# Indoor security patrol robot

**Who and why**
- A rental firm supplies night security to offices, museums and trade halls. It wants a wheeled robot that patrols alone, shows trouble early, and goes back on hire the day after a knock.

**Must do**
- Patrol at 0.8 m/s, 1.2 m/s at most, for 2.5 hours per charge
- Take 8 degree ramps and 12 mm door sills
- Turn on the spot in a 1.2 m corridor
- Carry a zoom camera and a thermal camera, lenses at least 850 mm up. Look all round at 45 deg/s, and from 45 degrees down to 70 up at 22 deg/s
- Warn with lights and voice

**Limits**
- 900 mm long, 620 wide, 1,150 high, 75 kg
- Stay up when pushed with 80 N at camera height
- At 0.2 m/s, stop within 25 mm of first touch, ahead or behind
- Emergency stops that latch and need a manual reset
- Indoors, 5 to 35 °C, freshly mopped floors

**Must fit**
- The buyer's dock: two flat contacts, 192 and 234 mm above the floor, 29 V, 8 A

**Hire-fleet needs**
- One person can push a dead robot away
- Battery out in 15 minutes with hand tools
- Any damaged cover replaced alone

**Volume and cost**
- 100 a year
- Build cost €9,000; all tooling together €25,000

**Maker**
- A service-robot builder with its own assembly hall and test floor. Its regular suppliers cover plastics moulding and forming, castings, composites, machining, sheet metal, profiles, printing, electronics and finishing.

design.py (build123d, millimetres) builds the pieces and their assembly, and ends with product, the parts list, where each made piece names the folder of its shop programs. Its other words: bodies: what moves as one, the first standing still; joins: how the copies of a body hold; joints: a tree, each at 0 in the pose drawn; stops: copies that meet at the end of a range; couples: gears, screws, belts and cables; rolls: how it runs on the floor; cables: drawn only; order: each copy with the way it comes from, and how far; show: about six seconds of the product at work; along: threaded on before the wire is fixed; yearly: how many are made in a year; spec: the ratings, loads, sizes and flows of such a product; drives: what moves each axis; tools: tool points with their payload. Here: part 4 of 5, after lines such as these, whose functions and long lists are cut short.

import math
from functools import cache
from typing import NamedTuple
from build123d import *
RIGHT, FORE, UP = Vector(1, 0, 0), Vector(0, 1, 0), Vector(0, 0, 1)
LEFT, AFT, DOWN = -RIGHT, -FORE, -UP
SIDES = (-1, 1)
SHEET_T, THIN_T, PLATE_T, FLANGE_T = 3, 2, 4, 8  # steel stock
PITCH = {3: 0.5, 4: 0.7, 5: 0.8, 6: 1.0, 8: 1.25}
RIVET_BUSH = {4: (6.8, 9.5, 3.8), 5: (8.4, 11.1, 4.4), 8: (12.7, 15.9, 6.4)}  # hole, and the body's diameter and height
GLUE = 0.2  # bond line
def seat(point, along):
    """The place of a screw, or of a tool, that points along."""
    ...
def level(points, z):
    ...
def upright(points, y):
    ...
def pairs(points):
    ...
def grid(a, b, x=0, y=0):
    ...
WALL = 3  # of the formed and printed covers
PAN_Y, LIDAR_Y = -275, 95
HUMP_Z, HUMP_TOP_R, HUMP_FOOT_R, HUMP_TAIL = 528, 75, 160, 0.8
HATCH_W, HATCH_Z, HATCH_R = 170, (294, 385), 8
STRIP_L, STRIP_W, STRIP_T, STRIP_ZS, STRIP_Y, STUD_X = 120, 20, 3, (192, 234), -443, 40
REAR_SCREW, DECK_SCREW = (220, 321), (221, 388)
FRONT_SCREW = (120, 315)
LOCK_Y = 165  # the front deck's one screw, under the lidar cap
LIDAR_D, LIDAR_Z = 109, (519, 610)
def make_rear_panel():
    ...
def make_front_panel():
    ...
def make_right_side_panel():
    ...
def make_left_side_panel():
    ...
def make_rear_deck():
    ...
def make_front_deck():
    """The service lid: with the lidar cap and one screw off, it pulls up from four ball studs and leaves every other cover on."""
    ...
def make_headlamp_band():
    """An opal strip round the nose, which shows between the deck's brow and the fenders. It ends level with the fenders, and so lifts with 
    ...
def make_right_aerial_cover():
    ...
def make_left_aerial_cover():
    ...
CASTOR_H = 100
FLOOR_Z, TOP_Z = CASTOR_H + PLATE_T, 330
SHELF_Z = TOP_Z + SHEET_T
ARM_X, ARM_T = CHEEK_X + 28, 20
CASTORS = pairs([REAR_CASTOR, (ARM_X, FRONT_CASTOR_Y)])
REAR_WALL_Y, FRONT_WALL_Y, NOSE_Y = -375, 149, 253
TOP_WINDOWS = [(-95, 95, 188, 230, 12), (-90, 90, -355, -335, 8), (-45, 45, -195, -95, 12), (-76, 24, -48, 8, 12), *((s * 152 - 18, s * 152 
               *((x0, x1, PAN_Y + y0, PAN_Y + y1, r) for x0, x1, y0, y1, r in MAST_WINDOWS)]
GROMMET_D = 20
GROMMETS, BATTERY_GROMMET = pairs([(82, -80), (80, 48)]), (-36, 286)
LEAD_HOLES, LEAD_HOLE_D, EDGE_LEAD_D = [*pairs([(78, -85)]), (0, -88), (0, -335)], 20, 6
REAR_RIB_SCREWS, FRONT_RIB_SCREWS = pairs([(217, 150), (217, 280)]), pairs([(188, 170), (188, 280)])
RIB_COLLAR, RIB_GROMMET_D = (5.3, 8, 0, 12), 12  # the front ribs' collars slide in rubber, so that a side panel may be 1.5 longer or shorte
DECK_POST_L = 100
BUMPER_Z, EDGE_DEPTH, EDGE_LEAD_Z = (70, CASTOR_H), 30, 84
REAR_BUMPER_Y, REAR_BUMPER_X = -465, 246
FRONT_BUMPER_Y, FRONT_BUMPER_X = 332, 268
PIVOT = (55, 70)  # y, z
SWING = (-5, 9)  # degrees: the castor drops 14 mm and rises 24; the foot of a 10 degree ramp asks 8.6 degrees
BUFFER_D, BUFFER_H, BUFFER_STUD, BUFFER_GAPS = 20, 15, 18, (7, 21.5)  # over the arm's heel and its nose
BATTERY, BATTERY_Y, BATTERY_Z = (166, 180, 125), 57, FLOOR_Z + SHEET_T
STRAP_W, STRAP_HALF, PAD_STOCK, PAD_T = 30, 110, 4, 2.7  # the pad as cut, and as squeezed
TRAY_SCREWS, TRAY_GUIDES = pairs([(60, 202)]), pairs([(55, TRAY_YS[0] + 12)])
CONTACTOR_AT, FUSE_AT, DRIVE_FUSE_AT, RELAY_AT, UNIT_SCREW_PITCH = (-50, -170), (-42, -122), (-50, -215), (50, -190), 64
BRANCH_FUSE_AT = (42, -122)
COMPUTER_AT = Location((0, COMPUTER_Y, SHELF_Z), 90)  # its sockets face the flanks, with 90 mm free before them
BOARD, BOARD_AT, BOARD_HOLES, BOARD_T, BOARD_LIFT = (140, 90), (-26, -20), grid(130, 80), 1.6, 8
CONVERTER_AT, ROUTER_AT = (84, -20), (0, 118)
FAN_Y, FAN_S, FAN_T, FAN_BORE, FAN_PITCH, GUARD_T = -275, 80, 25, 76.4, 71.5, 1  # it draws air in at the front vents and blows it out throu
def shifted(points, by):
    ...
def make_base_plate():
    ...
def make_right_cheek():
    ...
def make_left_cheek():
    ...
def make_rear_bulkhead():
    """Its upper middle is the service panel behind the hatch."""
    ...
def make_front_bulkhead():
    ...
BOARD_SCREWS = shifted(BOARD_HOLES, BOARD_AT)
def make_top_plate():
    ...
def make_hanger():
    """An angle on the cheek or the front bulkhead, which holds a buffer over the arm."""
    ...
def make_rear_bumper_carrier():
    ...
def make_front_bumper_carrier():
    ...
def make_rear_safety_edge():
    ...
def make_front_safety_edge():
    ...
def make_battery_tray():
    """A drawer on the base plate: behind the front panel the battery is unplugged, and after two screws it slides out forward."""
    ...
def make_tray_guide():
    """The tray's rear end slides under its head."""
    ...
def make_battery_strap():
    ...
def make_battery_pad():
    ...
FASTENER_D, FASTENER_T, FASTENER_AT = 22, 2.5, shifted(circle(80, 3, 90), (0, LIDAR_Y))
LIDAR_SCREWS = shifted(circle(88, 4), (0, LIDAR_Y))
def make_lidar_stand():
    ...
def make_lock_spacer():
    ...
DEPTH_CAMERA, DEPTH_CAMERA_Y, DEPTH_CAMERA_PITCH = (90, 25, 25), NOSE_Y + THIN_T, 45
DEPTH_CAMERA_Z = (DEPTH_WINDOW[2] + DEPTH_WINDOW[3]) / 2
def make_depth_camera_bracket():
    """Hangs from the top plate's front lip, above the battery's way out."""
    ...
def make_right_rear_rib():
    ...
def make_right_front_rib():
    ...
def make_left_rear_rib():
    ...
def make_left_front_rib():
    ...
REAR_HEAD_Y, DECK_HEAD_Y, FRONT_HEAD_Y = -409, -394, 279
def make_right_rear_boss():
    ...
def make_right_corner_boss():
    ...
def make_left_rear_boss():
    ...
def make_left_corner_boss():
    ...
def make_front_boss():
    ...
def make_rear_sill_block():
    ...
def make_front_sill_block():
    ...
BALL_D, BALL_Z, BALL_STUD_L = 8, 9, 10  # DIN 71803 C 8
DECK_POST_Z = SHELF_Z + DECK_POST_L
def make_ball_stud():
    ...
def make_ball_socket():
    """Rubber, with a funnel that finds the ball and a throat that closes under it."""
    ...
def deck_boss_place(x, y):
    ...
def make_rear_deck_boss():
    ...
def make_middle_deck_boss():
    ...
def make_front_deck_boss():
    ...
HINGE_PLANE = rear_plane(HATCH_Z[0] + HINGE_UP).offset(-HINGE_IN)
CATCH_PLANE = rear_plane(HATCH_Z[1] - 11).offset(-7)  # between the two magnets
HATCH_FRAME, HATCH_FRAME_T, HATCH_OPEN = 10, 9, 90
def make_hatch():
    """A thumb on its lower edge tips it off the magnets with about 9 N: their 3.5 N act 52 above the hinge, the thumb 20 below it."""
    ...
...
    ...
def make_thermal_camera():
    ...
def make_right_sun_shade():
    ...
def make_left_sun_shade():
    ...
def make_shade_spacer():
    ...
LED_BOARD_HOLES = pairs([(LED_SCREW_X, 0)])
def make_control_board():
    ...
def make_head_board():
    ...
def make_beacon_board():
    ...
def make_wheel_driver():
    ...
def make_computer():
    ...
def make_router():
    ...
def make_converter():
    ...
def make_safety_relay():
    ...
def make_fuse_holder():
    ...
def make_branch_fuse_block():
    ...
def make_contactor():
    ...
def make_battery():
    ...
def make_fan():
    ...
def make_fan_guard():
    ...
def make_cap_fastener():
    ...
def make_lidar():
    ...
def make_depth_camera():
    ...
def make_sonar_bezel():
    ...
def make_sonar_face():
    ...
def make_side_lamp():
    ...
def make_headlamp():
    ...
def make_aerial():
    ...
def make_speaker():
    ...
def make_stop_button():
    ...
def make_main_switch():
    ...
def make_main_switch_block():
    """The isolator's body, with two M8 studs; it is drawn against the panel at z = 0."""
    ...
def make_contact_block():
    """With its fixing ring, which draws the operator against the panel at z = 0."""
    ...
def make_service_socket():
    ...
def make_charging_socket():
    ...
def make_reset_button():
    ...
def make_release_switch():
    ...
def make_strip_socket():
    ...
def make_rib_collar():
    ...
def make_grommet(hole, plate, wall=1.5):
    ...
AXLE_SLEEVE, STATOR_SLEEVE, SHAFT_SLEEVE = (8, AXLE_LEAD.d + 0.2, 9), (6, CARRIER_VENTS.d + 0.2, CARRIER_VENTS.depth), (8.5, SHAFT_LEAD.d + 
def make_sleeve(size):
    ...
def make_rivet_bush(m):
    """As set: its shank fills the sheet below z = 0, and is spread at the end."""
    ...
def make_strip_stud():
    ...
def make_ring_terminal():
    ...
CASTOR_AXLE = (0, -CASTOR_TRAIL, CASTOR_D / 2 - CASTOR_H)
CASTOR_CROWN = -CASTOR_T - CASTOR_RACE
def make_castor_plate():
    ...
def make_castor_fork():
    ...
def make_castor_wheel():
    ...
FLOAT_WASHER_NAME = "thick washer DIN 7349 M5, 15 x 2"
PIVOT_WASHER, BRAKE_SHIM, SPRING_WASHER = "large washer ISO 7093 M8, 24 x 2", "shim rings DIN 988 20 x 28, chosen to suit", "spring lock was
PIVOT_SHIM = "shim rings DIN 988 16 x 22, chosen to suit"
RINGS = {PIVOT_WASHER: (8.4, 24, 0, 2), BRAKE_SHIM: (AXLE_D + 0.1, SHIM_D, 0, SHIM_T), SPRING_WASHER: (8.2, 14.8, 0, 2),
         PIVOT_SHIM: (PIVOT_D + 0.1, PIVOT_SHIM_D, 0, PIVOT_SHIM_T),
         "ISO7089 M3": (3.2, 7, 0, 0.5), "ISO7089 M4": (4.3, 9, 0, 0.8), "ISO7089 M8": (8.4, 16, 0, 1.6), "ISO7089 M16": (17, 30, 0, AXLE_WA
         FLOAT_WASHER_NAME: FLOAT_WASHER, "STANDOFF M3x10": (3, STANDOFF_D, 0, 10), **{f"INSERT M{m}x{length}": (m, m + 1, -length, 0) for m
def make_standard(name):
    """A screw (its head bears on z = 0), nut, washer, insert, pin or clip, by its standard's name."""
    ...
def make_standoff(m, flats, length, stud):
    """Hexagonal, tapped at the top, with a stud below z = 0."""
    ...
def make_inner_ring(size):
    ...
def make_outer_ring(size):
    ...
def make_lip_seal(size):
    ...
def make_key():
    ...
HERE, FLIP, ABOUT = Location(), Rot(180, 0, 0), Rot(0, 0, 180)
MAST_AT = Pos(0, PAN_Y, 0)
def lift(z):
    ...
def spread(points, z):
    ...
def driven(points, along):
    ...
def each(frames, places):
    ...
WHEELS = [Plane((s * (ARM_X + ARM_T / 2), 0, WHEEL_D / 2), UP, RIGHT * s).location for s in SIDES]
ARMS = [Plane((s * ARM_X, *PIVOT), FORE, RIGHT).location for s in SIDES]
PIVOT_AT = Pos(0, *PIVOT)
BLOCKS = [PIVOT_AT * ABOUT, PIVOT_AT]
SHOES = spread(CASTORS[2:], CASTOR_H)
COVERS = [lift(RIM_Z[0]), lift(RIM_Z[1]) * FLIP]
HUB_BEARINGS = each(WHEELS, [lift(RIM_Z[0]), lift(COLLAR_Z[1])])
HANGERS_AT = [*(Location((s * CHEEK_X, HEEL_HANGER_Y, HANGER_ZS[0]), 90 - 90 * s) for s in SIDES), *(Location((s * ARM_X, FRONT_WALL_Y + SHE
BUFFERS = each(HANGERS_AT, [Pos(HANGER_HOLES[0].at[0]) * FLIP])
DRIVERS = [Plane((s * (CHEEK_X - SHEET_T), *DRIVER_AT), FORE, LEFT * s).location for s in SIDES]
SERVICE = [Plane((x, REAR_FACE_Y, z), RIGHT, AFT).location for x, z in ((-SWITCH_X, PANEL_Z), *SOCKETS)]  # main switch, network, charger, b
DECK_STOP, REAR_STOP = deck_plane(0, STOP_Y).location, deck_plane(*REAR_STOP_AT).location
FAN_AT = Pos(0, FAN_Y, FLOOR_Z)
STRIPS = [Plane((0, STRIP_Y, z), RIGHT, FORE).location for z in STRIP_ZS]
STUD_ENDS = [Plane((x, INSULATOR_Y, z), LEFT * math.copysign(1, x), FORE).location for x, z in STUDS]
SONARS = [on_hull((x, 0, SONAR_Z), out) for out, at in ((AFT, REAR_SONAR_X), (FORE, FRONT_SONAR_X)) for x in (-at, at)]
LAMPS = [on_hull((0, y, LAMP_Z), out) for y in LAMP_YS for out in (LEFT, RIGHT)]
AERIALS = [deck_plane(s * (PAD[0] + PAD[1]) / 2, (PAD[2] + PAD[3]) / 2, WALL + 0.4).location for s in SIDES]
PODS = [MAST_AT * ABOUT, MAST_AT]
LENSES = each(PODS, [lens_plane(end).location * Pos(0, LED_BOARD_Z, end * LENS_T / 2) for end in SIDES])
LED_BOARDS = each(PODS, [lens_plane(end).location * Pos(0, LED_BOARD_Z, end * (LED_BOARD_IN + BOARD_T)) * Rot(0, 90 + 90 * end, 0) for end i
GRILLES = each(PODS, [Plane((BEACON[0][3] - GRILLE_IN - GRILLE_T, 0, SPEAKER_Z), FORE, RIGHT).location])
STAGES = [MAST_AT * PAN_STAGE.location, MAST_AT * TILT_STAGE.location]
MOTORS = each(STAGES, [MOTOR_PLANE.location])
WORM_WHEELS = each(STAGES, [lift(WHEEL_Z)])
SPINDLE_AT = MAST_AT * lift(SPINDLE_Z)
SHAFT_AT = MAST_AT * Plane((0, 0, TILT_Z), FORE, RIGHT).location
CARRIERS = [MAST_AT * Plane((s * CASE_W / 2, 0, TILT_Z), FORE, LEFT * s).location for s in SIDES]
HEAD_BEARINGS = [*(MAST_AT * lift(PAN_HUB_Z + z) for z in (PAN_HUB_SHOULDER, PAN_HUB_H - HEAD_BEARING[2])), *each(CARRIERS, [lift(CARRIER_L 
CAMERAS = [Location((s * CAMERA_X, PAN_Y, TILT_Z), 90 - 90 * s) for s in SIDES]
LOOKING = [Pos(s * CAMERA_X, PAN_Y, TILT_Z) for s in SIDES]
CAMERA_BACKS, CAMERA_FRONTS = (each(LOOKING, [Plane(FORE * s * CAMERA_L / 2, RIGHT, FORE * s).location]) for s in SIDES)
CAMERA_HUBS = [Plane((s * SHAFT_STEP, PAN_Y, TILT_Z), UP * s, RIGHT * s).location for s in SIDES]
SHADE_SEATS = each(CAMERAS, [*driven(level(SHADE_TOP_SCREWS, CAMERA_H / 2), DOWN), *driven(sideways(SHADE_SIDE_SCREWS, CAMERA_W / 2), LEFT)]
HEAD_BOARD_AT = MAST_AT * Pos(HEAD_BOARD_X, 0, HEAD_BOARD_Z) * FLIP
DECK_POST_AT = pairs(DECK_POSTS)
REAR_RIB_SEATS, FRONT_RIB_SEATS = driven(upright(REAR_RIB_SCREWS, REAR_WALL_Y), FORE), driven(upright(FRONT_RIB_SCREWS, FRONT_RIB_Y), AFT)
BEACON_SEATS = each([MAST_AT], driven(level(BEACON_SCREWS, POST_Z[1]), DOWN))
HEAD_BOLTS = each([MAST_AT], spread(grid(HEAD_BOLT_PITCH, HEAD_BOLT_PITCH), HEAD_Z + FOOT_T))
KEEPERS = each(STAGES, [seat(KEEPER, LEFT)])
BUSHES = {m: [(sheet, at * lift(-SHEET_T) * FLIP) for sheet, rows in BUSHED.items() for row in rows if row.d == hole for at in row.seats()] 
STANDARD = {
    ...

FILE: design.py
    "Deck screw": ("ISO7380 M4x16", [Pos(0, LOCK_Y, HUMP_Z)]),
    "Corner screw": ("ISO7380 M5x25", driven(upright(pairs([DECK_SCREW]), DECK_HEAD_Y), FORE)),
    "Rear panel screw": ("ISO7380 M5x40", driven(upright(pairs([REAR_SCREW]), REAR_HEAD_Y), FORE)),
    "Front panel screw": ("ISO7380 M5x35", driven(upright(pairs([FRONT_SCREW]), FRONT_HEAD_Y), AFT)),
    "Hinge pin": ("ISO2338 3x20", [seat(HINGE_PLANE.origin + RIGHT * s * (HATCH_W / 2 + HATCH_FRAME - 1), RIGHT * s) for s in SIDES]),
    "Catch magnet": ("MAGNET 4x2", [CATCH_PLANE.location * way * lift(0.1) for way in (FLIP, HERE)]),
    "Strip washer": ("ISO7089 M4", STUD_ENDS),
    "Strip nut": ("ISO4032 M4", each(STUD_ENDS, [lift(BACK_NUT_Z)]) + each(STUD_ENDS[1::2], [lift(TERMINAL_NUT_Z)])),
    "Terminal washer": ("DIN137 M4", each(STUD_ENDS[1::2], [lift(SPRING_WASHER_Z)])),
    "Mast insert": ("INSERT M3x6", each([MAST_AT], MAST_INSERTS.seats())),
    "Mast plate screw": ("ISO10642 M3x8", each([MAST_AT], MAST_INSERTS.seats(WALL))),
    "Cover insert": ("INSERT M4x8", each([MAST_AT], COVER_INSERTS.seats()) + BEACON_SEATS),
    "Mast cover screw": ("ISO4762 M4x10", each([MAST_AT], COVER_INSERTS.seats(POST_T))),
    "Beacon screw": ("ISO10642 M4x16", each(BEACON_SEATS, [lift(FLANGE_T)])),
    "Beacon board screw": ("TAPPING 2.9x9.5", each(LED_BOARDS, driven(level(LED_BOARD_HOLES, 0), UP))),
    "Head washer": ("ISO7089 M8", HEAD_BOLTS),
    "Head lock washer": (SPRING_WASHER, each(HEAD_BOLTS, [lift(1.6)])),
    "Head bolt": ("ISO4017 M8x30", each(HEAD_BOLTS, [lift(1.6 + RINGS[SPRING_WASHER][3])])),  # hexagon heads: under the centre case they are turned from the side
    "Earth screw": ("ISO7380 M4x6", each([MAST_AT * lift(HEAD_Z)], PEDESTAL_HOLES[-1].seats())),
    "Spindle screw": ("ISO4762 M4x16", each([MAST_AT], driven(level(SPINDLE_SCREWS, HEAD_Z + PEDESTAL_HOLES[3].depth), UP))),
    "Spindle circlip": ("shaft circlip DIN 471 20 x 1.2", [SPINDLE_AT * lift(SPINDLE_CLIP + 0.05)]),
    "Spindle set screw": ("ISO4026 M3x3", each([SPINDLE_AT], [seat((0, -d / 2 - 3, z), FORE) for d, z in zip((HEAD_PLUG_D, SLIP_RING_D), SPINDLE_SET_ZS)])),
    "Tilt stop screw": ("ISO4762 M5x8", each([MAST_AT], [at for row in CASE_STOP_HOLES for at in row.seats()])),
    "Tilt lug screw": ("ISO4762 M5x8", each(CAMERAS, CAMERA_LUG_HOLE.seats())),
    "Pan hub screw": ("ISO10642 M3x10", each(STAGES[:1], spread(PAN_HUB_SCREWS, 0))),
    "Floor screw": ("ISO10642 M4x12", each(STAGES[:1], driven(level(CASE_SCREWS, -CASE_FLOOR_T), UP))),
    "Stage dowel": ("ISO2338 3x10", each(STAGES, [seat((*BRACKET_DOWEL, DOWEL_L - CASE_FLOOR_T), UP)])),
    "Stage screw": ("ISO7380 M4x8", each(STAGES, driven(level(BRACKET_SCREWS, STAGE_WELL - CASE_FLOOR_T), UP))),
    "Reader screw": ("ISO10642 M3x10", each(STAGES, driven(level(READER_SCREWS, -CASE_FLOOR_T), UP))),
    "Motor screw": ("ISO4762 M3x8", each(STAGES, driven(MOTOR_SCREWS, LEFT))),
    "Worm set screw": ("ISO4026 M3x4", each(MOTORS, [seat((MOTOR_FLAT + 4, 0, WORM_SET_Z), LEFT)])),
    "Worm clip": ("DIN6799 5", each(MOTORS, [lift(WORM_CLIP + 0.05) * ABOUT])),
    "Keeper washer": ("ISO7089 M3", KEEPERS),
    "Keeper screw": ("ISO7380 M3x6", each(KEEPERS, [lift(0.5)])),
    "Wheel set screw": ("ISO4026 M4x4", each(WORM_WHEELS, [seat((0, FLAT_R + 4, WHEEL_SET_Z), AFT)])),
    "Clutch circlip": ("shaft circlip DIN 471 28 x 1.5", each(WORM_WHEELS, [lift(WHEEL_HUB_L - 0.05) * FLIP])),
    "Carrier screw": ("ISO10642 M3x8", each(CARRIERS, CARRIER_HOLES[0].seats())),
    "Lid standoff": ("STANDOFF M3x10", each([MAST_AT], driven(level(HEAD_BOARD_SCREWS, CASE_Z[1] + CASE_LID_T), UP))),
    "Case lid screw": ("ISO7380 M4x10", each([MAST_AT], spread(CASE_SCREWS, CASE_Z[1] + CASE_LID_T))),

    "Camera hub screw": ("ISO10642 M4x12", each(CAMERAS, CAMERA_HOLES[2].seats())),
    "Camera set screw": ("ISO4026 M5x12", each(CAMERA_HUBS, [seat((0, END_FLAT_R + 12, CAMERA_HUB_T / 2), AFT)])),
    "Module screw": ("ISO10642 M3x10", each(CAMERAS, CAMERA_HOLES[4].seats())),
    "Camera lid screw": ("ISO10642 M4x12", each(CAMERA_BACKS, LID_HOLES[0].seats(GASKET_T))),
    "Bezel screw": ("ISO10642 M4x14", each(CAMERA_FRONTS, BEZEL_HOLES[0].seats(GASKET_T))),
    "Shade screw": ("ISO7380 M3x8", each(SHADE_SEATS, [lift(SHADE_GAP + SHADE_T)])),
}


def placed(piece, places):
    return [at * piece for at in places]


def standard(use):
    return placed(make_standard(STANDARD[use][0]), STANDARD[use][1])


if __name__ == "__main__":
    assembly = Compound(children=[
        HERE * make_base_plate(),  # Base plate-1
        HERE * make_left_cheek(),  # Left cheek-1
        HERE * make_right_cheek(),  # Right cheek-1
        HERE * make_rear_bulkhead(),  # Rear bulkhead-1
        HERE * make_front_bulkhead(),  # Front bulkhead-1
        HERE * make_top_plate(),  # Top plate-1
        *placed(make_rivet_bush(4), [at for _, at in BUSHES[4]]),  # M4 rivet bush
        *placed(make_rivet_bush(5), [at for _, at in BUSHES[5]]),  # M5 rivet bush
        *placed(make_rivet_bush(8), [at for _, at in BUSHES[8]]),  # M8 rivet bush
        HERE * make_rear_bumper_carrier(),  # Rear bumper carrier-1
        HERE * make_front_bumper_carrier(),  # Front bumper carrier-1
        Pos(0, REAR_BUMPER_Y + EDGE_DEPTH, 0) * ABOUT * make_rear_safety_edge(),  # Rear safety edge-1
        Pos(0, FRONT_BUMPER_Y - EDGE_DEPTH, 0) * make_front_safety_edge(),  # Front safety edge-1
        *placed(make_castor_plate(), spread(CASTORS[:2], CASTOR_H) + each(SHOES, [Rot(0, 0, 90)])),  # Castor plate
        *placed(make_castor_fork(), spread(CASTORS, CASTOR_H)),  # Castor fork
        *placed(make_castor_wheel(), each(spread(CASTORS, CASTOR_H), [seat(CASTOR_AXLE, RIGHT)])),  # Castor wheel
        *placed(make_castor_shoe(), SHOES),  # Castor shoe
        *placed(make_pivot_block(), BLOCKS),  # Pivot block
        PIVOT_AT * make_pivot_shaft(),  # Pivot shaft-1
        *placed(make_swing_arm(), ARMS),  # Swing arm
        *placed(make_pivot_bush(), each(ARMS, [way * lift(-ARM_T / 2) for way in (HERE, FLIP)])),  # Pivot bush
        *placed(make_hanger(), HANGERS_AT),  # Hanger
        *placed(make_buffer(), BUFFERS),  # Buffer
        *placed(make_axle(), WHEELS),  # Axle
        *placed(make_key(), each(WHEELS, [KEY_PLANE.location])),  # Axle key
        *placed(make_sleeve(AXLE_SLEEVE), each(WHEELS, AXLE_LEAD.seats())),  # Axle lead sleeve
        *placed(make_seal_sleeve(), WHEELS),  # Seal sleeve
        *placed(make_stator_carrier(), WHEELS),  # Stator carrier
        *placed(make_sleeve(STATOR_SLEEVE), each(WHEELS, CARRIER_VENTS.seats()[:1])),  # Stator lead sleeve
        *placed(make_hub_stator(), WHEELS),  # Hub stator
        *placed(make_hub_magnet_ring(), WHEELS),  # Hub magnet ring
        *placed(make_wheel_rim(), WHEELS),  # Wheel rim
        *placed(make_brake_cover(), each(WHEELS, COVERS[:1])),  # Brake cover
        *placed(make_hub_cover(), each(WHEELS, COVERS[1:])),  # Hub cover
        *placed(make_brake_magnet(), WHEELS),  # Brake magnet
        *placed(make_brake_armature(), WHEELS),  # Brake armature
        *placed(make_inner_ring(HUB_BEARING), HUB_BEARINGS),  # Hub bearing inner ring
        *placed(make_outer_ring(HUB_BEARING), HUB_BEARINGS),  # Hub bearing outer ring
        *placed(make_lip_seal(HUB_SEAL), each(WHEELS, [lift(RIM_Z[0] - HUB_SEAL[2] - 0.5)])),  # Hub seal
        *placed(make_hub_cap(), each(WHEELS, [lift(RIM_Z[1] + COVER_T)])),  # Hub cap
        *placed(make_wheel_encoder_ring(), WHEELS),  # Wheel encoder ring
        *placed(make_wheel_encoder_reader(), WHEELS),  # Wheel encoder reader
        *placed(make_tyre(), WHEELS),  # Tyre
        HERE * make_battery_tray(),  # Battery tray-1
        *placed(make_tray_guide(), spread(TRAY_GUIDES, FLOOR_Z)),  # Tray guide
        Pos(0, BATTERY_Y, BATTERY_Z) * make_battery(),  # Battery-1
        Pos(0, BATTERY_Y, BATTERY_Z + BATTERY[2] + PAD_T - PAD_STOCK) * make_battery_pad(),  # Battery pad-1
        HERE * make_battery_strap(),  # Battery strap-1
        *placed(make_wheel_driver(), DRIVERS),  # Wheel driver
        Pos(*CONTACTOR_AT, FLOOR_Z) * make_contactor(),  # Contactor-1
        Pos(*FUSE_AT, FLOOR_Z) * make_fuse_holder(),  # Fuse holder-1
        Pos(*DRIVE_FUSE_AT, FLOOR_Z) * make_fuse_holder(),  # Drive fuse block-1
        Pos(*BRANCH_FUSE_AT, FLOOR_Z) * make_branch_fuse_block(),  # Branch fuse block-1
        Pos(*RELAY_AT, FLOOR_Z) * make_safety_relay(),  # Safety relay-1
        COMPUTER_AT * make_computer(),  # Computer-1
        Location((*CONVERTER_AT, SHELF_Z), 90) * make_converter(),  # Converter-1
        Pos(*ROUTER_AT, SHELF_Z) * make_router(),  # Router-1
        *placed(make_standoff(3, 5.5, BOARD_LIFT, 6), spread(BOARD_SCREWS, SHELF_Z)),  # Board standoff
        Pos(*BOARD_AT, SHELF_Z + BOARD_LIFT) * make_control_board(),  # Control board-1
        *placed(make_grommet(GROMMET_D, SHEET_T), [*spread(GROMMETS, TOP_Z), *driven(upright([BATTERY_GROMMET], FRONT_WALL_Y), AFT)]),  # Grommet
        *placed(make_grommet(LEAD_HOLE_D, PLATE_T), spread(LEAD_HOLES, FLOOR_Z - PLATE_T)),  # Floor grommet
        *placed(make_grommet(POST_LEAD_D, POST_T), [MAST_AT * at for holes in POST_HOLES[2:] for at in holes.seats(-POST_T)]),  # Post grommet
        FAN_AT * make_fan(),  # Fan-1
        FAN_AT * lift(FAN_T) * make_fan_guard(),  # Fan guard-1
        Pos(0, TOP_WINDOWS[0][3] + 9, SHELF_Z) * make_headlamp(),  # Headlamp-1
        HERE * make_depth_camera_bracket(),  # Depth camera bracket-1
        Pos(0, DEPTH_CAMERA_Y, DEPTH_CAMERA_Z) * make_depth_camera(),  # Depth camera-1
        SERVICE[0] * make_main_switch(),  # Main switch-1
        SERVICE[0] * lift(-SHEET_T) * make_main_switch_block(),  # Main switch block-1
        SERVICE[1] * make_service_socket(),  # Service socket-1
        SERVICE[2] * make_charging_socket(),  # Charging socket-1
        SERVICE[3] * make_release_switch(),  # Brake release switch-1
        SERVICE[4] * make_reset_button(),  # Reset button-1
        *placed(make_stop_button(), [REAR_STOP * lift(0.05), DECK_STOP * lift(0.05)]),  # Stop button
        *placed(make_contact_block(), [REAR_STOP * lift(-WALL - 0.15), DECK_STOP * lift(-WALL - 0.15)]),  # Stop contact block
        HERE * make_lidar_stand(),  # Lidar stand-1
        Pos(0, LOCK_Y, LIDAR_Z[0]) * make_lock_spacer(),  # Lock spacer-1
        Pos(0, LIDAR_Y, LIDAR_Z[0]) * make_lidar(),  # Lidar-1
        *placed(make_cap_fastener(), spread(FASTENER_AT, LIDAR_Z[1] - FASTENER_T)),  # Cap fastener
        Pos(0, LIDAR_Y, LIDAR_Z[1]) * make_lidar_cap(),  # Lidar cap-1
        HERE * make_rear_deck(),  # Rear deck-1
        HERE * make_front_deck(),  # Front deck-1
        HERE * make_headlamp_band(),  # Headlamp band-1
        HERE * make_left_side_panel(),  # Left side panel-1
        HERE * make_right_side_panel(),  # Right side panel-1
        HERE * make_rear_panel(),  # Rear panel-1
        HERE * make_front_panel(),  # Front panel-1
        HERE * make_left_aerial_cover(),  # Left aerial cover-1
        HERE * make_right_aerial_cover(),  # Right aerial cover-1
        *placed(make_aerial(), AERIALS),  # Aerial
        *placed(make_rear_deck_boss(), [deck_boss_place(*p) for p in DECK_POST_AT[:2]]),  # Rear deck boss
        *placed(make_middle_deck_boss(), [deck_boss_place(*p) for p in DECK_POST_AT[2:4]]),  # Middle deck boss
        *placed(make_front_deck_boss(), [deck_boss_place(*p) for p in DECK_POST_AT[4:]]),  # Front deck boss
        *placed(make_standoff(5, 10, DECK_POST_L, 8), spread(DECK_POST_AT, SHELF_Z)),  # Deck post
        *placed(make_ball_stud(), spread(DECK_POST_AT, DECK_POST_Z)),  # Ball stud
        *placed(make_ball_socket(), spread(DECK_POST_AT, DECK_POST_Z)),  # Ball socket
        HERE * make_left_corner_boss(),  # Left corner boss-1
        HERE * make_right_corner_boss(),  # Right corner boss-1
        HERE * make_left_rear_boss(),  # Left rear boss-1
        HERE * make_right_rear_boss(),  # Right rear boss-1
        *placed(make_front_boss(), spread(pairs([(FRONT_SCREW[0], 0)]), 0)),  # Front boss
        HERE * make_left_rear_rib(),  # Left rear rib-1
        HERE * make_right_rear_rib(),  # Right rear rib-1
        HERE * make_left_front_rib(),  # Left front rib-1
        HERE * make_right_front_rib(),  # Right front rib-1
        *placed(make_rib_collar(), FRONT_RIB_SEATS),  # Rib collar
        *placed(make_grommet(RIB_GROMMET_D, SHEET_T, (RIB_GROMMET_D - RIB_COLLAR[1]) / 2), driven(upright(FRONT_RIB_SCREWS, FRONT_WALL_Y), AFT)),  # Rib grommet
        HERE * make_rear_sill_block(),  # Rear sill block-1
        HERE * make_front_sill_block(),  # Front sill block-1
        *placed(make_side_lamp(), LAMPS[:2]),  # Blue side lamp
        *placed(make_side_lamp(), LAMPS[2:]),  # Red side lamp
        *placed(make_sonar_bezel(), SONARS),  # Sonar bezel
        *placed(make_sonar_face(), SONARS),  # Sonar face
        HERE * make_hatch_frame(),  # Hatch frame-1
        HERE * make_hatch(),  # Hatch-1
        HERE * make_strip_insulator(),  # Strip insulator-1
        *placed(make_charging_strip(), STRIPS),  # Charging strip
        *placed(make_strip_stud(), driven(upright(STUDS, STRIP_Y + STRIP_T), AFT)),  # Strip stud
        *placed(make_ring_terminal(), each(STUD_ENDS[1::2], [lift(TERMINAL_Z)])),  # Ring terminal
        HERE * make_strip_socket(),  # Strip socket-1
        MAST_AT * lift(SHELF_Z) * make_mast_foot(),  # Mast foot-1
        MAST_AT * make_mast_post(),  # Mast post-1
        MAST_AT * lift(POST_Z[1]) * make_head_plate(),  # Head plate-1
        MAST_AT * make_mast_cover(),  # Mast cover-1
        MAST_AT * MAST_BACK.location * make_mast_plate(),  # Mast plate-1
        *placed(make_beacon_pod(), PODS),  # Beacon pod
        *placed(make_beacon_panel(), PODS),  # Beacon panel
        *placed(make_blue_lens(), LENSES),  # Blue lens
        *placed(make_red_lens(), LENSES[:2]),  # Red lens
        *placed(make_red_lens(), LENSES[2:]),  # Dark blue lens
        *placed(make_beacon_board(), LED_BOARDS),  # Beacon board
        *placed(make_speaker_grille(), GRILLES),  # Speaker grille
        *placed(make_speaker(), each(GRILLES, [lift(-2 - GLUE)])),  # Speaker
        MAST_AT * lift(HEAD_Z) * make_pedestal(),  # Pedestal-1
        MAST_AT * lift(HEAD_Z + COLUMN_H) * FLIP * make_lip_seal(PAN_SEAL),  # Pan seal-1
        SPINDLE_AT * make_pan_spindle(),  # Pan spindle-1
        SPINDLE_AT * lift(SPINDLE_TOP) * make_slip_ring(),  # Slip ring-1
        SPINDLE_AT * lift(SPINDLE_TOP) * make_slip_ring_rotor(),  # Slip ring rotor-1
        SPINDLE_AT * lift(SPINDLE_FOOT) * make_head_plug(),  # Head plug-1
        SPINDLE_AT * lift(SPINDLE_FOOT) * make_head_socket(),  # Head socket-1
        MAST_AT * lift(PAN_HUB_Z) * make_pan_hub(),  # Pan hub-1
        *placed(make_inner_ring(HEAD_BEARING), HEAD_BEARINGS),  # Head bearing inner ring
        *placed(make_outer_ring(HEAD_BEARING), HEAD_BEARINGS),  # Head bearing outer ring
        HEAD_BEARINGS[0] * lift(HEAD_BEARING[2]) * make_bearing_spacer(),  # Bearing spacer-1
        HEAD_BEARINGS[1] * lift(HEAD_BEARING[2]) * make_wheel_spacer(),  # Wheel spacer-1
        STAGES[0] * lift(-CASE_FLOOR_T) * make_case_floor(),  # Case floor-1
        MAST_AT * make_centre_case(),  # Centre case-1
        MAST_AT * lift(CASE_Z[1]) * make_case_lid(),  # Case lid-1
        HEAD_BOARD_AT * make_head_board(),  # Head board-1
        *placed(make_worm_bracket(), STAGES),  # Worm bracket
        *placed(make_stepper(), MOTORS),  # Stepper
        *placed(make_stepper_shaft(), MOTORS),  # Stepper shaft
        *placed(make_worm(), MOTORS),  # Worm
        *placed(make_inner_ring(WORM_BEARING), each(MOTORS, [lift(WORM_JOURNAL_Z)])),  # Worm bearing inner ring
        *placed(make_outer_ring(WORM_BEARING), each(MOTORS, [lift(WORM_JOURNAL_Z)])),  # Worm bearing outer ring
        *placed(make_clutch_hub(), WORM_WHEELS),  # Clutch hub
        *placed(make_tolerance_ring(), WORM_WHEELS),  # Tolerance ring
        *placed(make_worm_wheel(), WORM_WHEELS),  # Worm wheel
        *placed(make_head_encoder_ring(), WORM_WHEELS),  # Head encoder ring
        *placed(make_head_encoder_reader(), STAGES),  # Head encoder reader
        *placed(make_bearing_carrier(), CARRIERS),  # Bearing carrier
        *placed(make_lip_seal(TILT_SEAL), each(CARRIERS, [lift(1 - CARRIER_FLANGE_T)])),  # Tilt seal
        SHAFT_AT * make_tilt_shaft(),  # Tilt shaft-1
        *placed(make_sleeve(SHAFT_SLEEVE), each([SHAFT_AT], SHAFT_LEAD.seats())),  # Shaft lead sleeve
        *placed(make_camera_hub(), CAMERA_HUBS),  # Camera hub
        *placed(make_camera_housing(), CAMERAS),  # Camera housing
        *placed(make_camera_gasket(), each(CAMERA_BACKS + CAMERA_FRONTS, [lift((GASKET_T - GASKET_STOCK) / 2)])),  # Camera gasket
        *placed(make_camera_lid(), each(CAMERA_BACKS, [lift(GASKET_T)])),  # Camera lid
        *placed(make_camera_bezel(), each(CAMERA_FRONTS, [lift(GASKET_T)])),  # Camera bezel
        CAMERA_FRONTS[0] * lift(GASKET_T + BEZEL_T - GLASS_T - 1 + GLUE) * make_window(),  # Thermal window-1
        CAMERA_FRONTS[1] * lift(GASKET_T + BEZEL_T - GLASS_T - 1 + GLUE) * make_window(),  # Camera window-1
        LOOKING[0] * make_thermal_camera(),  # Thermal camera-1
        LOOKING[1] * make_zoom_camera(),  # Zoom camera-1
        *placed(make_standoff(3, 5.5, MODULE_LIFT, 6), each(LOOKING, driven(level(CAMERA_FOOT_SCREWS, MODULE_FOOT), UP))),  # Module standoff
        *placed(make_shade_spacer(), SHADE_SEATS),  # Shade spacer
        LOOKING[0] * make_left_sun_shade(),  # Left sun shade-1
        LOOKING[1] * make_right_sun_shade(),  # Right sun shade-1
        *standard("Castor bolt"),  # Castor bolt
        *standard("Castor nut"),  # Castor nut
        *standard("Base screw"),  # Base screw
        *standard("Shoe screw"),  # Shoe screw
        *standard("Block screw"),  # Block screw
        *standard("Block dowel"),  # Block dowel
        *standard("Block set screw"),  # Block set screw
        *standard("Pivot shim"),  # Pivot shim
        *standard("Pivot washer"),  # Pivot washer
        *standard("Pivot screw"),  # Pivot screw
        *standard("Brake shim"),  # Brake shim
        *standard("Hub screw"),  # Hub screw
        *standard("Armature screw"),  # Armature screw
        *standard("Brake screw"),  # Brake screw
        *standard("Axle circlip"),  # Axle circlip
        *standard("Axle washer"),  # Axle washer
        *standard("Axle nut"),  # Axle nut
        *standard("Suspension nut"),  # Suspension nut
        *standard("Hanger screw"),  # Hanger screw
        *standard("Tray screw"),  # Tray screw
        *standard("Guide screw"),  # Guide screw
        *standard("Strap washer"),  # Strap washer
        *standard("Strap screw"),  # Strap screw
        *standard("Driver screw"),  # Driver screw
        *standard("Low unit screw"),  # Low unit screw
        *standard("High unit screw"),  # High unit screw
        *standard("Fan screw"),  # Fan screw
        *standard("Bracket screw"),  # Bracket screw
        *standard("Depth camera screw"),  # Depth camera screw
        *standard("Top screw"),  # Top screw
        *standard("Stand screw"),  # Stand screw
        *standard("Lidar screw"),  # Lidar screw
        *standard("Mast bolt"),  # Mast bolt
        *standard("Board screw"),  # Board screw
        *standard("Socket nut"),  # Socket nut
        *standard("Bumper screw"),  # Bumper screw
        *standard("Shell insert"),  # Shell insert
        *standard("Shell washer"),  # Shell washer
        *standard("Deck nut"),  # Deck nut
        *standard("Deck screw"),  # Deck screw
        *standard("Rib screw"),  # Rib screw
        *standard("Collar screw"),  # Collar screw
        *standard("Sill screw"),  # Sill screw
        *standard("Corner screw"),  # Corner screw
        *standard("Rear panel screw"),  # Rear panel screw
        *standard("Front panel screw"),  # Front panel screw
        *standard("Hinge pin"),  # Hinge pin
        *standard("Catch magnet"),  # Catch magnet
        *standard("Strip washer"),  # Strip washer
        *standard("Strip nut"),  # Strip nut
        *standard("Terminal washer"),  # Terminal washer
        *standard("Mast insert"),  # Mast insert
        *standard("Mast plate screw"),  # Mast plate screw
        *standard("Cover insert"),  # Cover insert
        *standard("Mast cover screw"),  # Mast cover screw
        *standard("Beacon screw"),  # Beacon screw
        *standard("Beacon board screw"),  # Beacon board screw
        *standard("Head washer"),  # Head washer
        *standard("Head lock washer"),  # Head lock washer
        *standard("Head bolt"),  # Head bolt
        *standard("Earth screw"),  # Earth screw
        *standard("Spindle screw"),  # Spindle screw
        *standard("Spindle circlip"),  # Spindle circlip
        *standard("Spindle set screw"),  # Spindle set screw
        *standard("Tilt stop screw"),  # Tilt stop screw
        *standard("Tilt lug screw"),  # Tilt lug screw
        *standard("Pan hub screw"),  # Pan hub screw
        *standard("Floor screw"),  # Floor screw
        *standard("Stage dowel"),  # Stage dowel
        *standard("Stage screw"),  # Stage screw
        *standard("Reader screw"),  # Reader screw
        *standard("Motor screw"),  # Motor screw
        *standard("Worm set screw"),  # Worm set screw
        *standard("Worm clip"),  # Worm clip
        *standard("Keeper washer"),  # Keeper washer
        *standard("Keeper screw"),  # Keeper screw
        *standard("Wheel set screw"),  # Wheel set screw
        *standard("Clutch circlip"),  # Clutch circlip
        *standard("Carrier screw"),  # Carrier screw
        *standard("Lid standoff"),  # Lid standoff
        *standard("Case lid screw"),  # Case lid screw
        *standard("Camera hub screw"),  # Camera hub screw
        *standard("Camera set screw"),  # Camera set screw
        *standard("Module screw"),  # Module screw
        *standard("Camera lid screw"),  # Camera lid screw
        *standard("Bezel screw"),  # Bezel screw
        *standard("Shade screw"),  # Shade screw
    ])


# ---------------------------------------------------------------- The product
STEEL, ALUMINIUM, ALUMINIUM_SHEET = "mild steel S235", "aluminium 6061-T6", "aluminium 5052-H32"
BLUE, GREY, WHITE, BLACK = "#1c2fb8 paint", "#3c3d40 paint", "#dcdee0 paint", "#121213 paint"
LEFT_RIGHT = ("left", "right")


def made(material, finish, *names):
    return {name: {"folder": name.lower().replace(" ", "_"), "material": material, "finish": finish} for name in names}


def bought(name, material, finish, grams, *threads):
    return {"bought": name, "material": material, "finish": finish, "grams": grams, **({"threads": sum(threads, [])} if threads else {})}


def thread(d, points, along, length, male=False, pitch=None):
    return [{"male": male, "d": d, "pitch": pitch or PITCH[d], "from": list(p), "to": list(Vector(p) + along * length)} for p in points]


def standoff(m, flats, length, stud, grams):
    return bought(f"brass hexagon pillar M{m} x {length} with {stud} mm stud, {flats} across flats", "brass", "nickel", grams,
                  thread(m, [(0, 0, 0)], DOWN, stud, True), thread(m, [(0, 0, length)], DOWN, min(length - 2, 12)))


CASTOR = "swivel castor with 75 x 25 polyurethane wheel, 100 high, 75 kg"
STEPPER = "NEMA 17 pancake stepper motor with socket, 20 long, 1 A, 0.14 N m"
HUB_MOTOR = "frameless outer-rotor motor 124 x 26, 30 poles, Hall sensors, 24 V 200 W, 8 N m at 8 A, 20 N m at 20 A"
BRAKE = "permanent-magnet holding brake 80 x 24, 8 N m without current, released by 24 V 14 W"
ISOLATOR = "battery isolator switch for a 22 mm hole, 48 V DC 100 A, M8 studs"
SLIP_RING = "capsule slip ring 12.4 x 24, 18 circuits of 2 A, with two 100 Mbit Ethernet lines"
SONAR = "ultrasonic range sensor, 22 mm hole, 5 V, 0.2 to 3 m"
OPERATOR_THREAD, BLOCK_THREAD = thread(22, [(0, 0, 0)], DOWN, 13, True, 1.5), thread(22, [(0, 0, 0)], DOWN, 12, False, 1.5)
PIECES = {
    **made(STEEL, BLACK, "Base plate", "Left cheek", "Right cheek", "Rear bulkhead", "Front bulkhead", "Top plate", "Rear bumper carrier", "Front bumper carrier",
           "Hanger", "Castor shoe", "Battery tray", "Battery strap", "Lidar stand", "Depth camera bracket", "Mast foot", "Mast post", "Head plate", "Speaker grille"),
    **made("steel C45", "blackened steel", "Axle", "Worm", "Clutch hub"),
    **made("stainless steel 303", "stainless steel", "Seal sleeve", "Pan spindle", "Tilt shaft", "Wheel spacer"),
    **made("hardened shaft steel", "ground steel", "Pivot shaft"),
    **made("phosphor bronze", "bronze", "Worm wheel"),
    **made("brass C260", "nickel", "Charging strip"),
    **made(ALUMINIUM, "aluminium", "Swing arm", "Pivot block", "Wheel rim", "Hub cover", "Brake cover", "Stator carrier", "Tray guide",
           "Pan hub", "Bearing spacer", "Bearing carrier", "Worm bracket", "Camera hub"),
    **made(ALUMINIUM, WHITE, "Pedestal", "Case floor", "Camera bezel"),
    **made("aluminium 6063-T6", WHITE, "Centre case", "Camera housing"),
    **made(ALUMINIUM_SHEET, WHITE, "Case lid", "Camera lid", "Left sun shade", "Right sun shade"),
    **made("rubber EPDM", "black rubber", "Camera gasket"),
    **made("foam", "black rubber", "Battery pad"),
    **made("ABS", GREY, "Rear panel", "Front panel", "Left side panel", "Right side panel", "Hatch"),
    **made("ABS", BLUE, "Rear deck", "Front deck", "Left aerial cover", "Right aerial cover", "Mast cover", "Mast plate", "Beacon pod", "Lidar cap"),
    **made("ABS", BLACK, "Beacon panel"),
    **made("ABS", "black plastic", "Rear deck boss", "Middle deck boss", "Front deck boss", "Left corner boss", "Right corner boss", "Left rear boss", "Right rear boss", "Front boss",
           "Left rear rib", "Right rear rib", "Left front rib", "Right front rib", "Rear sill block", "Front sill block", "Hatch frame", "Strip insulator"),
    **made("PC", "#eeeeea plastic", "Headlamp band"),
    **made("acrylic", "#1e46e6 plastic", "Blue lens"),
    **made("acrylic", "#b00c24 plastic", "Red lens"),
    "Dark blue lens": {"folder": "red_lens", "material": "acrylic", "finish": "#0e1260 plastic"},
    **made("FR4", "green", "Control board", "Head board", "Beacon board"),
    **{use: {"bought": name} for use, (name, _) in STANDARD.items()},
    **{use: bought(STANDARD[use][0], "spring steel", "blackened steel", grams) for use, grams in (("Axle circlip", 1.3), ("Spindle circlip", 1.3), ("Clutch circlip", 2.9))},
    "Shell washer": bought(FLOAT_WASHER_NAME, "zinc steel", "zinc steel", 2.4),
    "Pivot shim": bought(PIVOT_SHIM, "steel", "bright steel", 1.4),
    "Pivot washer": bought(PIVOT_WASHER, "zinc steel", "zinc steel", 6.2),
    "Head lock washer": bought(SPRING_WASHER, "spring steel", "zinc steel", 1.6),
    "Brake shim": bought(BRAKE_SHIM, "steel", "bright steel", 1.2),
    **{f"{use} bearing {part} ring": {"bought": f"BEARING {number}"} for use, number in (("Hub", 6004), ("Head", 6804), ("Worm", 686)) for part in ("inner", "outer")},

    **{use: bought("rotary shaft seal {} x {} x {}, type A, nbr".format(*size), "rubber NBR", "black rubber", grams)
       for use, size, grams in (("Hub seal", HUB_SEAL, 8), ("Pan seal", PAN_SEAL, 18), ("Tilt seal", TILT_SEAL, 5))},
    "Socket nut": bought(STANDARD["Socket nut"][0], "brass", "nickel", 2.6, thread(16, [(0, 0, 0)], UP, 2.5, False, 1)),
    "Rear safety edge": bought("self-adhesive safety edge 30 x 30 x 492, 23 mm travel, with switching corners, 8k2 end resistor and lead", "rubber EPDM", "black rubber", 240),
    "Front safety edge": bought("self-adhesive safety edge 30 x 30 x 536, 23 mm travel, with switching corners, 8k2 end resistor and lead", "rubber EPDM", "black rubber", 260),
    "Castor plate": bought(CASTOR, "zinc steel", "zinc steel", 153),
    "Castor fork": bought(CASTOR, "zinc steel", "zinc steel", 194),
    "Castor wheel": bought(CASTOR, "polyurethane", "dark grey plastic", 87),
    "Pivot bush": bought("oil-soaked bronze collar bush 16 x 22 x 12", "sintered bronze", "bronze", 19),
    "Buffer": bought("rubber bump stop 20 x 15, one M6 x 18 stud", "rubber", "black rubber", 13, thread(6, [(0, 0, 0)], DOWN, BUFFER_STUD, True)),
    "Axle key": bought("parallel key DIN6885 A 6 x 6 x 14, steel C45", "steel C45", "bright steel", 3.6),
    "Hub stator": bought(HUB_MOTOR, "electrical steel", "copper", 1300),
    "Hub magnet ring": bought(HUB_MOTOR, "steel", "nickel", 500),
    "Brake magnet": bought(BRAKE, "steel", "zinc steel", 520, thread(4, level(BRAKE_SCREWS, 0), UP, 12)),
    "Brake armature": bought(BRAKE, "steel", "bright steel", 80),
    "Hub cap": bought("sealing end cap 35 x 4, nbr", "rubber NBR", "black rubber", 6),
    "Wheel encoder ring": bought("magnetic encoder ring 50 x 58 x 5, 64 poles", "ferrite", "black plastic", 12),
    "Wheel encoder reader": bought("magnetic encoder read head, 5 V, 4096 counts a turn", "epoxy", "black plastic", 2),
    "Tyre": bought("solid rubber tyre 170 x 50 for a 140 rim", "rubber", "black rubber", 390),
    "Battery": bought("LiFePO4 battery pack 25.6 V 20 Ah, 50 A, with protection board, thermistor and CAN charge gauge", "ABS", "dark grey plastic", 5200),
    "Wheel driver": bought("brushless servo driver 24 V, 15 A, 30 A peak, CAN, with encoder output, forward and reverse enable inputs, brake output, and a 24 V input that releases the brake with the driver off", "aluminium", "black paint", 320),
    "Contactor": bought("DC contactor 24 V coil, 50 A", "PA6", "black plastic", 190),
    "Fuse holder": bought("bolt-down fuse holder with 50 A fuse", "PA6", "black plastic", 45),
    "Drive fuse block": bought("two-way blade fuse block with two 20 A fuses and a 100 A minus bar", "PA6", "black plastic", 40),
    "Branch fuse block": bought("blade fuse block with three separate ways, of 15 A, 15 A and 3 A, and a minus bar, on M5 studs", "PA6", "black plastic", 60),
    "Safety relay": bought("configurable safety relay 24 V with speed monitor for two encoders, inputs for stop buttons, two 8k2 edges, reset and two interlocks, "
                           "two 6 A contacts, two enable outputs and three 24 V PNP status outputs", "PC", "yellow plastic", 210),
    "Computer": bought("fanless industrial computer 12 V 30 W, with inertial sensor", "aluminium", "black paint", 1250),
    "Converter": bought("DC converter 24 V to 12 V 10 A", "aluminium", "aluminium", 180),
    "Router": bought("Wi-Fi and mobile router with 5-port Ethernet switch, 12 V 6 W", "steel", "dark grey paint", 290),
    "Fan": bought("axial fan 80 x 80 x 25, 12 V 2 W, 64 m3/h", "PBT", "black plastic", 74),
    "Fan guard": bought("pressed steel finger guard for an 80 mm fan", "zinc steel", "zinc steel", 22),
    "Headlamp": bought("self-adhesive white LED bar 240 mm, 12 V 4 W", "aluminium", "white plastic", 45),
    "Blue side lamp": bought("blue LED marker strip 140 x 12, 12 V 1 W", "PC", "#2a48ff plastic", 18),
    "Red side lamp": bought("red LED marker strip 140 x 12, 12 V 1 W", "PC", "#e0305a plastic", 18),
    "Depth camera": bought("stereo depth camera 90 x 25 x 25, USB 5 V 2 W", "aluminium", "aluminium", 72, thread(3, upright(pairs([(DEPTH_CAMERA_PITCH / 2, 0)]), 0), FORE, 6)),
    "Lidar": bought("16-line lidar 109 mm, 12 V 9 W, Ethernet", "aluminium", "black plastic", 870, thread(4, level(shifted(LIDAR_SCREWS, (0, -LIDAR_Y)), 0), UP, 8)),
    "Cap fastener": bought("pair of self-adhesive nylon hook and loop coins, 22 x 2.5 closed", "PA6", "black plastic", 0.6),
    "Sonar bezel": bought(SONAR, "ABS", "black plastic", 11),
    "Sonar face": bought(SONAR, "aluminium", "light grey paint", 2),
    "Aerial": bought("self-adhesive patch aerial 40 x 20", "ABS", "black plastic", 6),
    "Speaker": bought("flat 40 mm loudspeaker, 8 ohm, 2 W", "steel", "black plastic", 11),
    "Main switch": bought(ISOLATOR, "PA6", "black plastic", 22, OPERATOR_THREAD),
    "Main switch block": bought(ISOLATOR, "PA6", "black plastic", 130, BLOCK_THREAD),
    "Stop button": bought("emergency stop button 22 mm, 40 mm head, twist release", "PA6", "red plastic", 28, OPERATOR_THREAD),
    "Stop contact block": bought("stop switch contact block 2 NC, with fixing ring", "PA6", "grey plastic", 32, BLOCK_THREAD),
    "Service socket": bought("M12 Ethernet panel socket, M16 x 1 bushing", "brass", "nickel", 18, thread(16, [(0, 0, 0)], DOWN, 12, True, 1)),
    "Charging socket": bought("keyed round panel socket, 4 female contacts (plus, minus and a pilot loop), 7 A, M16 x 1 bushing", "zinc", "nickel", 12, thread(16, [(0, 0, 0)], DOWN, 12, True, 1)),
    "Reset button": bought("stainless reset push switch, 1 NO, 24 V 3 A, M16 x 1 bushing", "stainless steel 304", "stainless steel", 14, thread(16, [(0, 0, 0)], DOWN, 16, True, 1)),
    "Brake release switch": bought("stainless selector switch, 2 positions, 2 changeover contacts, 24 V 3 A, M16 x 1 bushing", "stainless steel 304", "stainless steel", 20,
                                   thread(16, [(0, 0, 0)], DOWN, 16, True, 1)),
    "Strip socket": bought("keyed two-pole socket 15 A, with solder cups", "PA6", "yellow plastic", 3),
    "Rib collar": bought("aluminium spacer 5.3 x 8 x 12", "aluminium", "aluminium", 0.9),
    "Lock spacer": bought("rubber spacer 4.5 x 12 x 7", "rubber", "black rubber", 0.8),
    "Ball stud": bought("ball stud DIN 71803 C 8, M5 x 10", "zinc steel", "zinc steel", 4.6, thread(5, [(0, 0, 0)], DOWN, BALL_STUD_L, True)),
    "Ball socket": bought("rubber cover socket 16 x 13 for an 8 mm ball stud, 30 N pull-off", "rubber EPDM", "black rubber", 2.4),
    "Tolerance ring": bought("torque-limiting tolerance ring 26.5 x 28 x 6, slips at 4 N m", "stainless spring steel 301", "stainless steel", 1),
    **{use: bought(f"push-in rubber grommet for a {hole} mm hole in {plate} mm plate", "rubber", "black rubber", grams)
       for use, hole, plate, grams in (("Grommet", GROMMET_D, SHEET_T, 1.6), ("Floor grommet", LEAD_HOLE_D, PLATE_T, 1.8), ("Post grommet", POST_LEAD_D, POST_T, 1.6),
                                       ("Rib grommet", RIB_GROMMET_D, SHEET_T, 0.9))},
    **{use: bought("rubber cable sleeve {:g} x {:g} x {:g}".format(*size), "rubber", "black rubber", 0.2)
       for use, size in (("Axle lead sleeve", AXLE_SLEEVE), ("Stator lead sleeve", STATOR_SLEEVE), ("Shaft lead sleeve", SHAFT_SLEEVE))},
    **{f"M{m} rivet bush": bought(f"round anchor rivet bush M{m} for 3 mm sheet", "zinc steel", "zinc steel", grams, thread(m, [(0, 0, -SHEET_T / 2)], UP, SHEET_T / 2 + RIVET_BUSH[m][2]))
       for m, grams in ((4, 2.1), (5, 3.3), (8, 9))},
    "Strip stud": bought("brass weld stud M4 x 20, ISO 13918 PT", "brass", "nickel", 2, thread(STUD_D, [(0, 0, STUD_FLANGE[1])], UP, STUD_L - STUD_FLANGE[1], True)),
    "Ring terminal": bought("short ring terminal for M4, 1.5 mm2", "copper", "tin", 1.2),
    "Board standoff": standoff(3, 5.5, BOARD_LIFT, 6, 1.8),
    "Module standoff": standoff(3, 5.5, MODULE_LIFT, 6, 4.3),
    "Deck post": standoff(5, 10, DECK_POST_L, 8, 72),
    "Slip ring": bought(SLIP_RING, "PC", "black plastic", 12),
    "Slip ring rotor": bought(SLIP_RING, "PC", "black plastic", 2),
    "Head plug": bought("keyed push-pull cable plug, 12.3 mm, 14 poles of 3 A, screened", "brass", "nickel", 13),
    "Head socket": bought("keyed push-pull cable socket with latch, 12.3 mm, 14 poles of 3 A, screened", "brass", "nickel", 15),
    "Stepper": bought(STEPPER, "laminated steel", "black paint", 126, thread(3, level(grid(MOTOR_PITCH, MOTOR_PITCH), 0), DOWN, 4.5)),
    "Stepper shaft": bought(STEPPER, "stainless steel 303", "ground steel", 3.8),
    "Head encoder ring": bought("absolute magnetic encoder ring 28 x 38 x 5", "ferrite", "black plastic", 10),
    "Head encoder reader": bought("absolute magnetic encoder read head, 5 V, 16 bit", "aluminium", "black paint", 9, thread(3, level(READER_SCREWS, 0), UP, 6)),
    "Camera window": bought("coated glass window 54 x 2", "glass", "clear", 11),
    "Thermal window": bought("coated germanium window 54 x 2", "germanium", "dark grey paint", 24),
    "Zoom camera": bought("1080p zoom camera block, 12 V 5 W, Ethernet", "aluminium", "black paint", 330, thread(3, level(CAMERA_FOOT_SCREWS, MODULE_FOOT), UP, 8)),
    "Thermal camera": bought("thermal camera core 384 x 288, 12 V 3 W, Ethernet", "aluminium", "black paint", 240, thread(3, level(CAMERA_FOOT_SCREWS, MODULE_FOOT), UP, 8)),
    "Shade spacer": bought("aluminium spacer 3.2 x 7 x 2", "aluminium", "aluminium", 0.2),
}


def copies(name, *numbers):
    return [f"{name}-{n}" for n in numbers or range(1, len(STANDARD[name][1]) + 1)]


def numbered(n, *names):
    return [f"{name}-{n}" for name in names]


def share(n, each_has):
    """The numbers of the copies that go to the nth of several like owners."""
    return range((n - 1) * each_has + 1, n * each_has + 1)


def joined(how, name, numbers, to, each_has=1):
    return [[f"{name}-{n}", to if "-" in to else f"{to}-{(n - 1) // each_has + 1}", how] for n in numbers]


TWO, FOUR = (1, 2), (1, 2, 3, 4)
DECK_BOSSES = dict(enumerate((copy for row in ("Rear", "Middle", "Front") for copy in copies(f"{row} deck boss", *TWO)), 1))
JOINS = [
    ["Mast post-1", "Mast foot-1", "weld"], ["Mast post-1", "Head plate-1", "weld"],
    *([f"M{m} rivet bush-{n}", f"{sheet}-1", "crimp"] for m, bushes in BUSHES.items() for n, (sheet, _) in enumerate(bushes, 1)),
    *joined("press", "Axle lead sleeve", TWO, "Axle"), *joined("press", "Stator lead sleeve", TWO, "Stator carrier"), *joined("press", "Shaft lead sleeve", TWO, "Tilt shaft-1"),
    # Bought bushes, seals, caps, standoffs and bearing bores are drawn at their nominal sizes; their press fit lies in the tolerance they are sold with
    *joined("press", "Pivot bush", FOUR, "Swing arm", 2), *joined("press", "Stator carrier", TWO, "Axle"),
    *joined("press", "Hub bearing outer ring", (1, 3), "Brake cover", 2), *joined("press", "Hub bearing outer ring", (2, 4), "Hub cover", 2), *joined("press", "Hub bearing inner ring", FOUR, "Axle", 2),
    *joined("press", "Hub seal", TWO, "Brake cover"), *joined("press", "Hub cap", TWO, "Hub cover"), *joined("glue", "Wheel encoder ring", TWO, "Hub cover"),
    *joined("glue", "Hub stator", TWO, "Stator carrier"), *joined("glue", "Wheel encoder reader", TWO, "Stator carrier"),
    *joined("glue", "Hub magnet ring", TWO, "Wheel rim"), *joined("press", "Tyre", TWO, "Wheel rim"),
    *joined("press", "Block dowel", TWO, "Pivot block"), *joined("snap", "Axle circlip", TWO, "Axle"), ["Spindle circlip-1", "Pan spindle-1", "snap"], ["Battery pad-1", "Battery strap-1", "glue"],
    *joined("snap", "Grommet", FOUR, "Top plate-1"), *joined("snap", "Floor grommet", FOUR, "Base plate-1"), *joined("snap", "Post grommet", FOUR, "Mast post-1"),
    *joined("snap", "Rib grommet", FOUR, "Front bulkhead-1"), ["Grommet-5", "Front bulkhead-1", "snap"],
    ["Headlamp-1", "Top plate-1", "glue"], ["Deck nut-1", "Lidar stand-1", "press"], ["Lock spacer-1", "Lidar stand-1", "glue"], ["Strip socket-1", "Strip insulator-1", "glue"],
    *([f"Ball socket-{n}", boss, "glue"] for n, boss in DECK_BOSSES.items()), *joined("snap", "Ball socket", DECK_BOSSES, "Ball stud"),
    # Each fastener is two coins, drawn as one: they pull apart, so that the cap and then the front deck come off
    *(join for to in ("Lidar-1", "Lidar cap-1") for join in joined("glue", "Cap fastener", (1, 2, 3), to)),
    *([f"{end} safety edge-1", f"{end} bumper carrier-1", "glue"] for end in ("Rear", "Front")),
    *([copy, "Rear deck-1", "glue"] for copy in [*copies("Rear deck boss", *TWO), *copies("Aerial", *TWO),
                                                 *numbered(1, "Left aerial cover", "Right aerial cover", "Left corner boss", "Right corner boss")]),
    *([copy, "Front deck-1", "glue"] for copy in [*copies("Middle deck boss", *TWO), *copies("Front deck boss", *TWO), "Headlamp band-1"]),
    *([copy, f"{side} side panel-1", "glue"] for n, side in zip(TWO, ("Left", "Right"))
      for copy in [*numbered(1, f"{side} rear rib", f"{side} front rib"), *numbered(n, "Blue side lamp", "Red side lamp")]),
    *([copy, "Rear panel-1", "glue"] for copy in [*copies("Sonar bezel", *TWO), *numbered(1, "Left rear boss", "Right rear boss", "Rear sill block", "Hatch frame", "Strip insulator")]),
    *([copy, "Front panel-1", "glue"] for copy in [*copies("Sonar bezel", 3, 4), *copies("Front boss", *TWO), "Front sill block-1"]),
    *joined("glue", "Hinge pin", TWO, "Hatch frame-1"), ["Catch magnet-1", "Hatch frame-1", "glue"], ["Catch magnet-2", "Hatch-1", "glue"],
    *joined("weld", "Strip stud", FOUR, "Charging strip", 2),
    *joined("glue", "Blue lens", FOUR, "Beacon pod", 2), *joined("glue", "Red lens", TWO, "Beacon pod-1"), *joined("glue", "Dark blue lens", TWO, "Beacon pod-2"),
    *joined("glue", "Speaker grille", TWO, "Beacon pod"), *joined("glue", "Speaker", TWO, "Beacon pod"),
    ["Pan seal-1", "Pedestal-1", "press"], ["Head socket-1", "Head plug-1", "snap"],
    *joined("press", "Head bearing outer ring", TWO, "Pan hub-1"), *joined("glue", "Head bearing inner ring", TWO, "Pan spindle-1"),
    *joined("glue", "Head bearing inner ring", (3, 4), "Tilt shaft-1"), *([f"Head bearing outer ring-{n + 2}", f"Bearing carrier-{n}", "press"] for n in TWO),
    *joined("press", "Tilt seal", TWO, "Bearing carrier"), *joined("glue", "Head encoder ring", TWO, "Clutch hub"),
    *joined("snap", "Tolerance ring", TWO, "Clutch hub"), *joined("press", "Worm wheel", TWO, "Tolerance ring"), *joined("snap", "Clutch circlip", TWO, "Clutch hub"),
    ["Stage dowel-1", "Case floor-1", "press"], ["Stage dowel-2", "Centre case-1", "press"],
    *joined("press", "Worm bearing outer ring", TWO, "Worm bracket"), *joined("press", "Worm bearing inner ring", TWO, "Worm"),
    *joined("press", "Lid standoff", FOUR, "Case lid-1"), ["Thermal window-1", "Camera bezel-1", "glue"], ["Camera window-1", "Camera bezel-2", "glue"],
]

CASTOR_NAMES = [f"{end} {side} castor" for end in ("rear", "front") for side in LEFT_RIGHT]
BODIES = {"frame": ["Base plate-1"]}
JOINTS, STOPS = [], []
for n, s, side in zip(TWO, SIDES, LEFT_RIGHT):
    BODIES[f"{side} arm"] = [*numbered(n, "Swing arm", "Axle", "Axle key", "Axle nut", "Axle circlip", "Axle lead sleeve", "Seal sleeve", "Stator carrier", "Hub stator", "Wheel encoder reader"),
                             *numbered(n, "Stator lead sleeve", "Axle washer", "Brake magnet", "Brake shim", "Castor shoe"), *copies("Brake screw", *share(n, 4)),
                             f"Castor plate-{n + 2}", *copies("Shoe screw", *share(n, 3)), *copies("Castor bolt", *share(n + 2, 4)), *copies("Castor nut", *share(n + 2, 4)),
                             *copies("Pivot bush", *share(n, 2)), *copies("Hub bearing inner ring", *share(n, 2))]
    BODIES[f"{side} wheel"] = [*numbered(n, "Wheel rim", "Tyre", "Hub magnet ring", "Hub seal", "Hub cap", "Wheel encoder ring", "Hub cover", "Brake cover", "Brake armature"),
                               *copies("Armature screw", *share(n, 3)), *copies("Hub bearing outer ring", *share(n, 2)), *copies("Hub screw", *share(n, 12))]
    JOINTS += [{"name": f"{side} suspension", "type": "hinge", "on": "frame", "moves": f"{side} arm", "at": [s * ARM_X, *PIVOT], "axis": RIGHT, "range": list(SWING)},
               {"name": f"{side} wheel", "type": "hinge", "on": f"{side} arm", "moves": f"{side} wheel", "at": (WHEELS[n - 1] * lift(HUB_MID)).position, "axis": LEFT}]
    STOPS += [{"joint": f"{side} suspension", "at": end, "between": [f"Swing arm-{n}", f"Buffer-{buffer}"]} for end, buffer in zip(SWING, (n, n + 2))]
for n, name, (x, y), on in zip(FOUR, CASTOR_NAMES, CASTORS, ("frame", "frame", "left arm", "right arm")):
    BODIES |= {f"{name} fork": [f"Castor fork-{n}"], f"{name} wheel": [f"Castor wheel-{n}"]}
    JOINTS += [{"name": f"{name} swivel", "type": "hinge", "on": on, "moves": f"{name} fork", "at": [x, y, CASTOR_H + CASTOR_CROWN], "axis": UP},
               {"name": f"{name} wheel", "type": "hinge", "on": f"{name} fork", "moves": f"{name} wheel", "at": Vector(x, y, CASTOR_H) + CASTOR_AXLE, "axis": LEFT}]
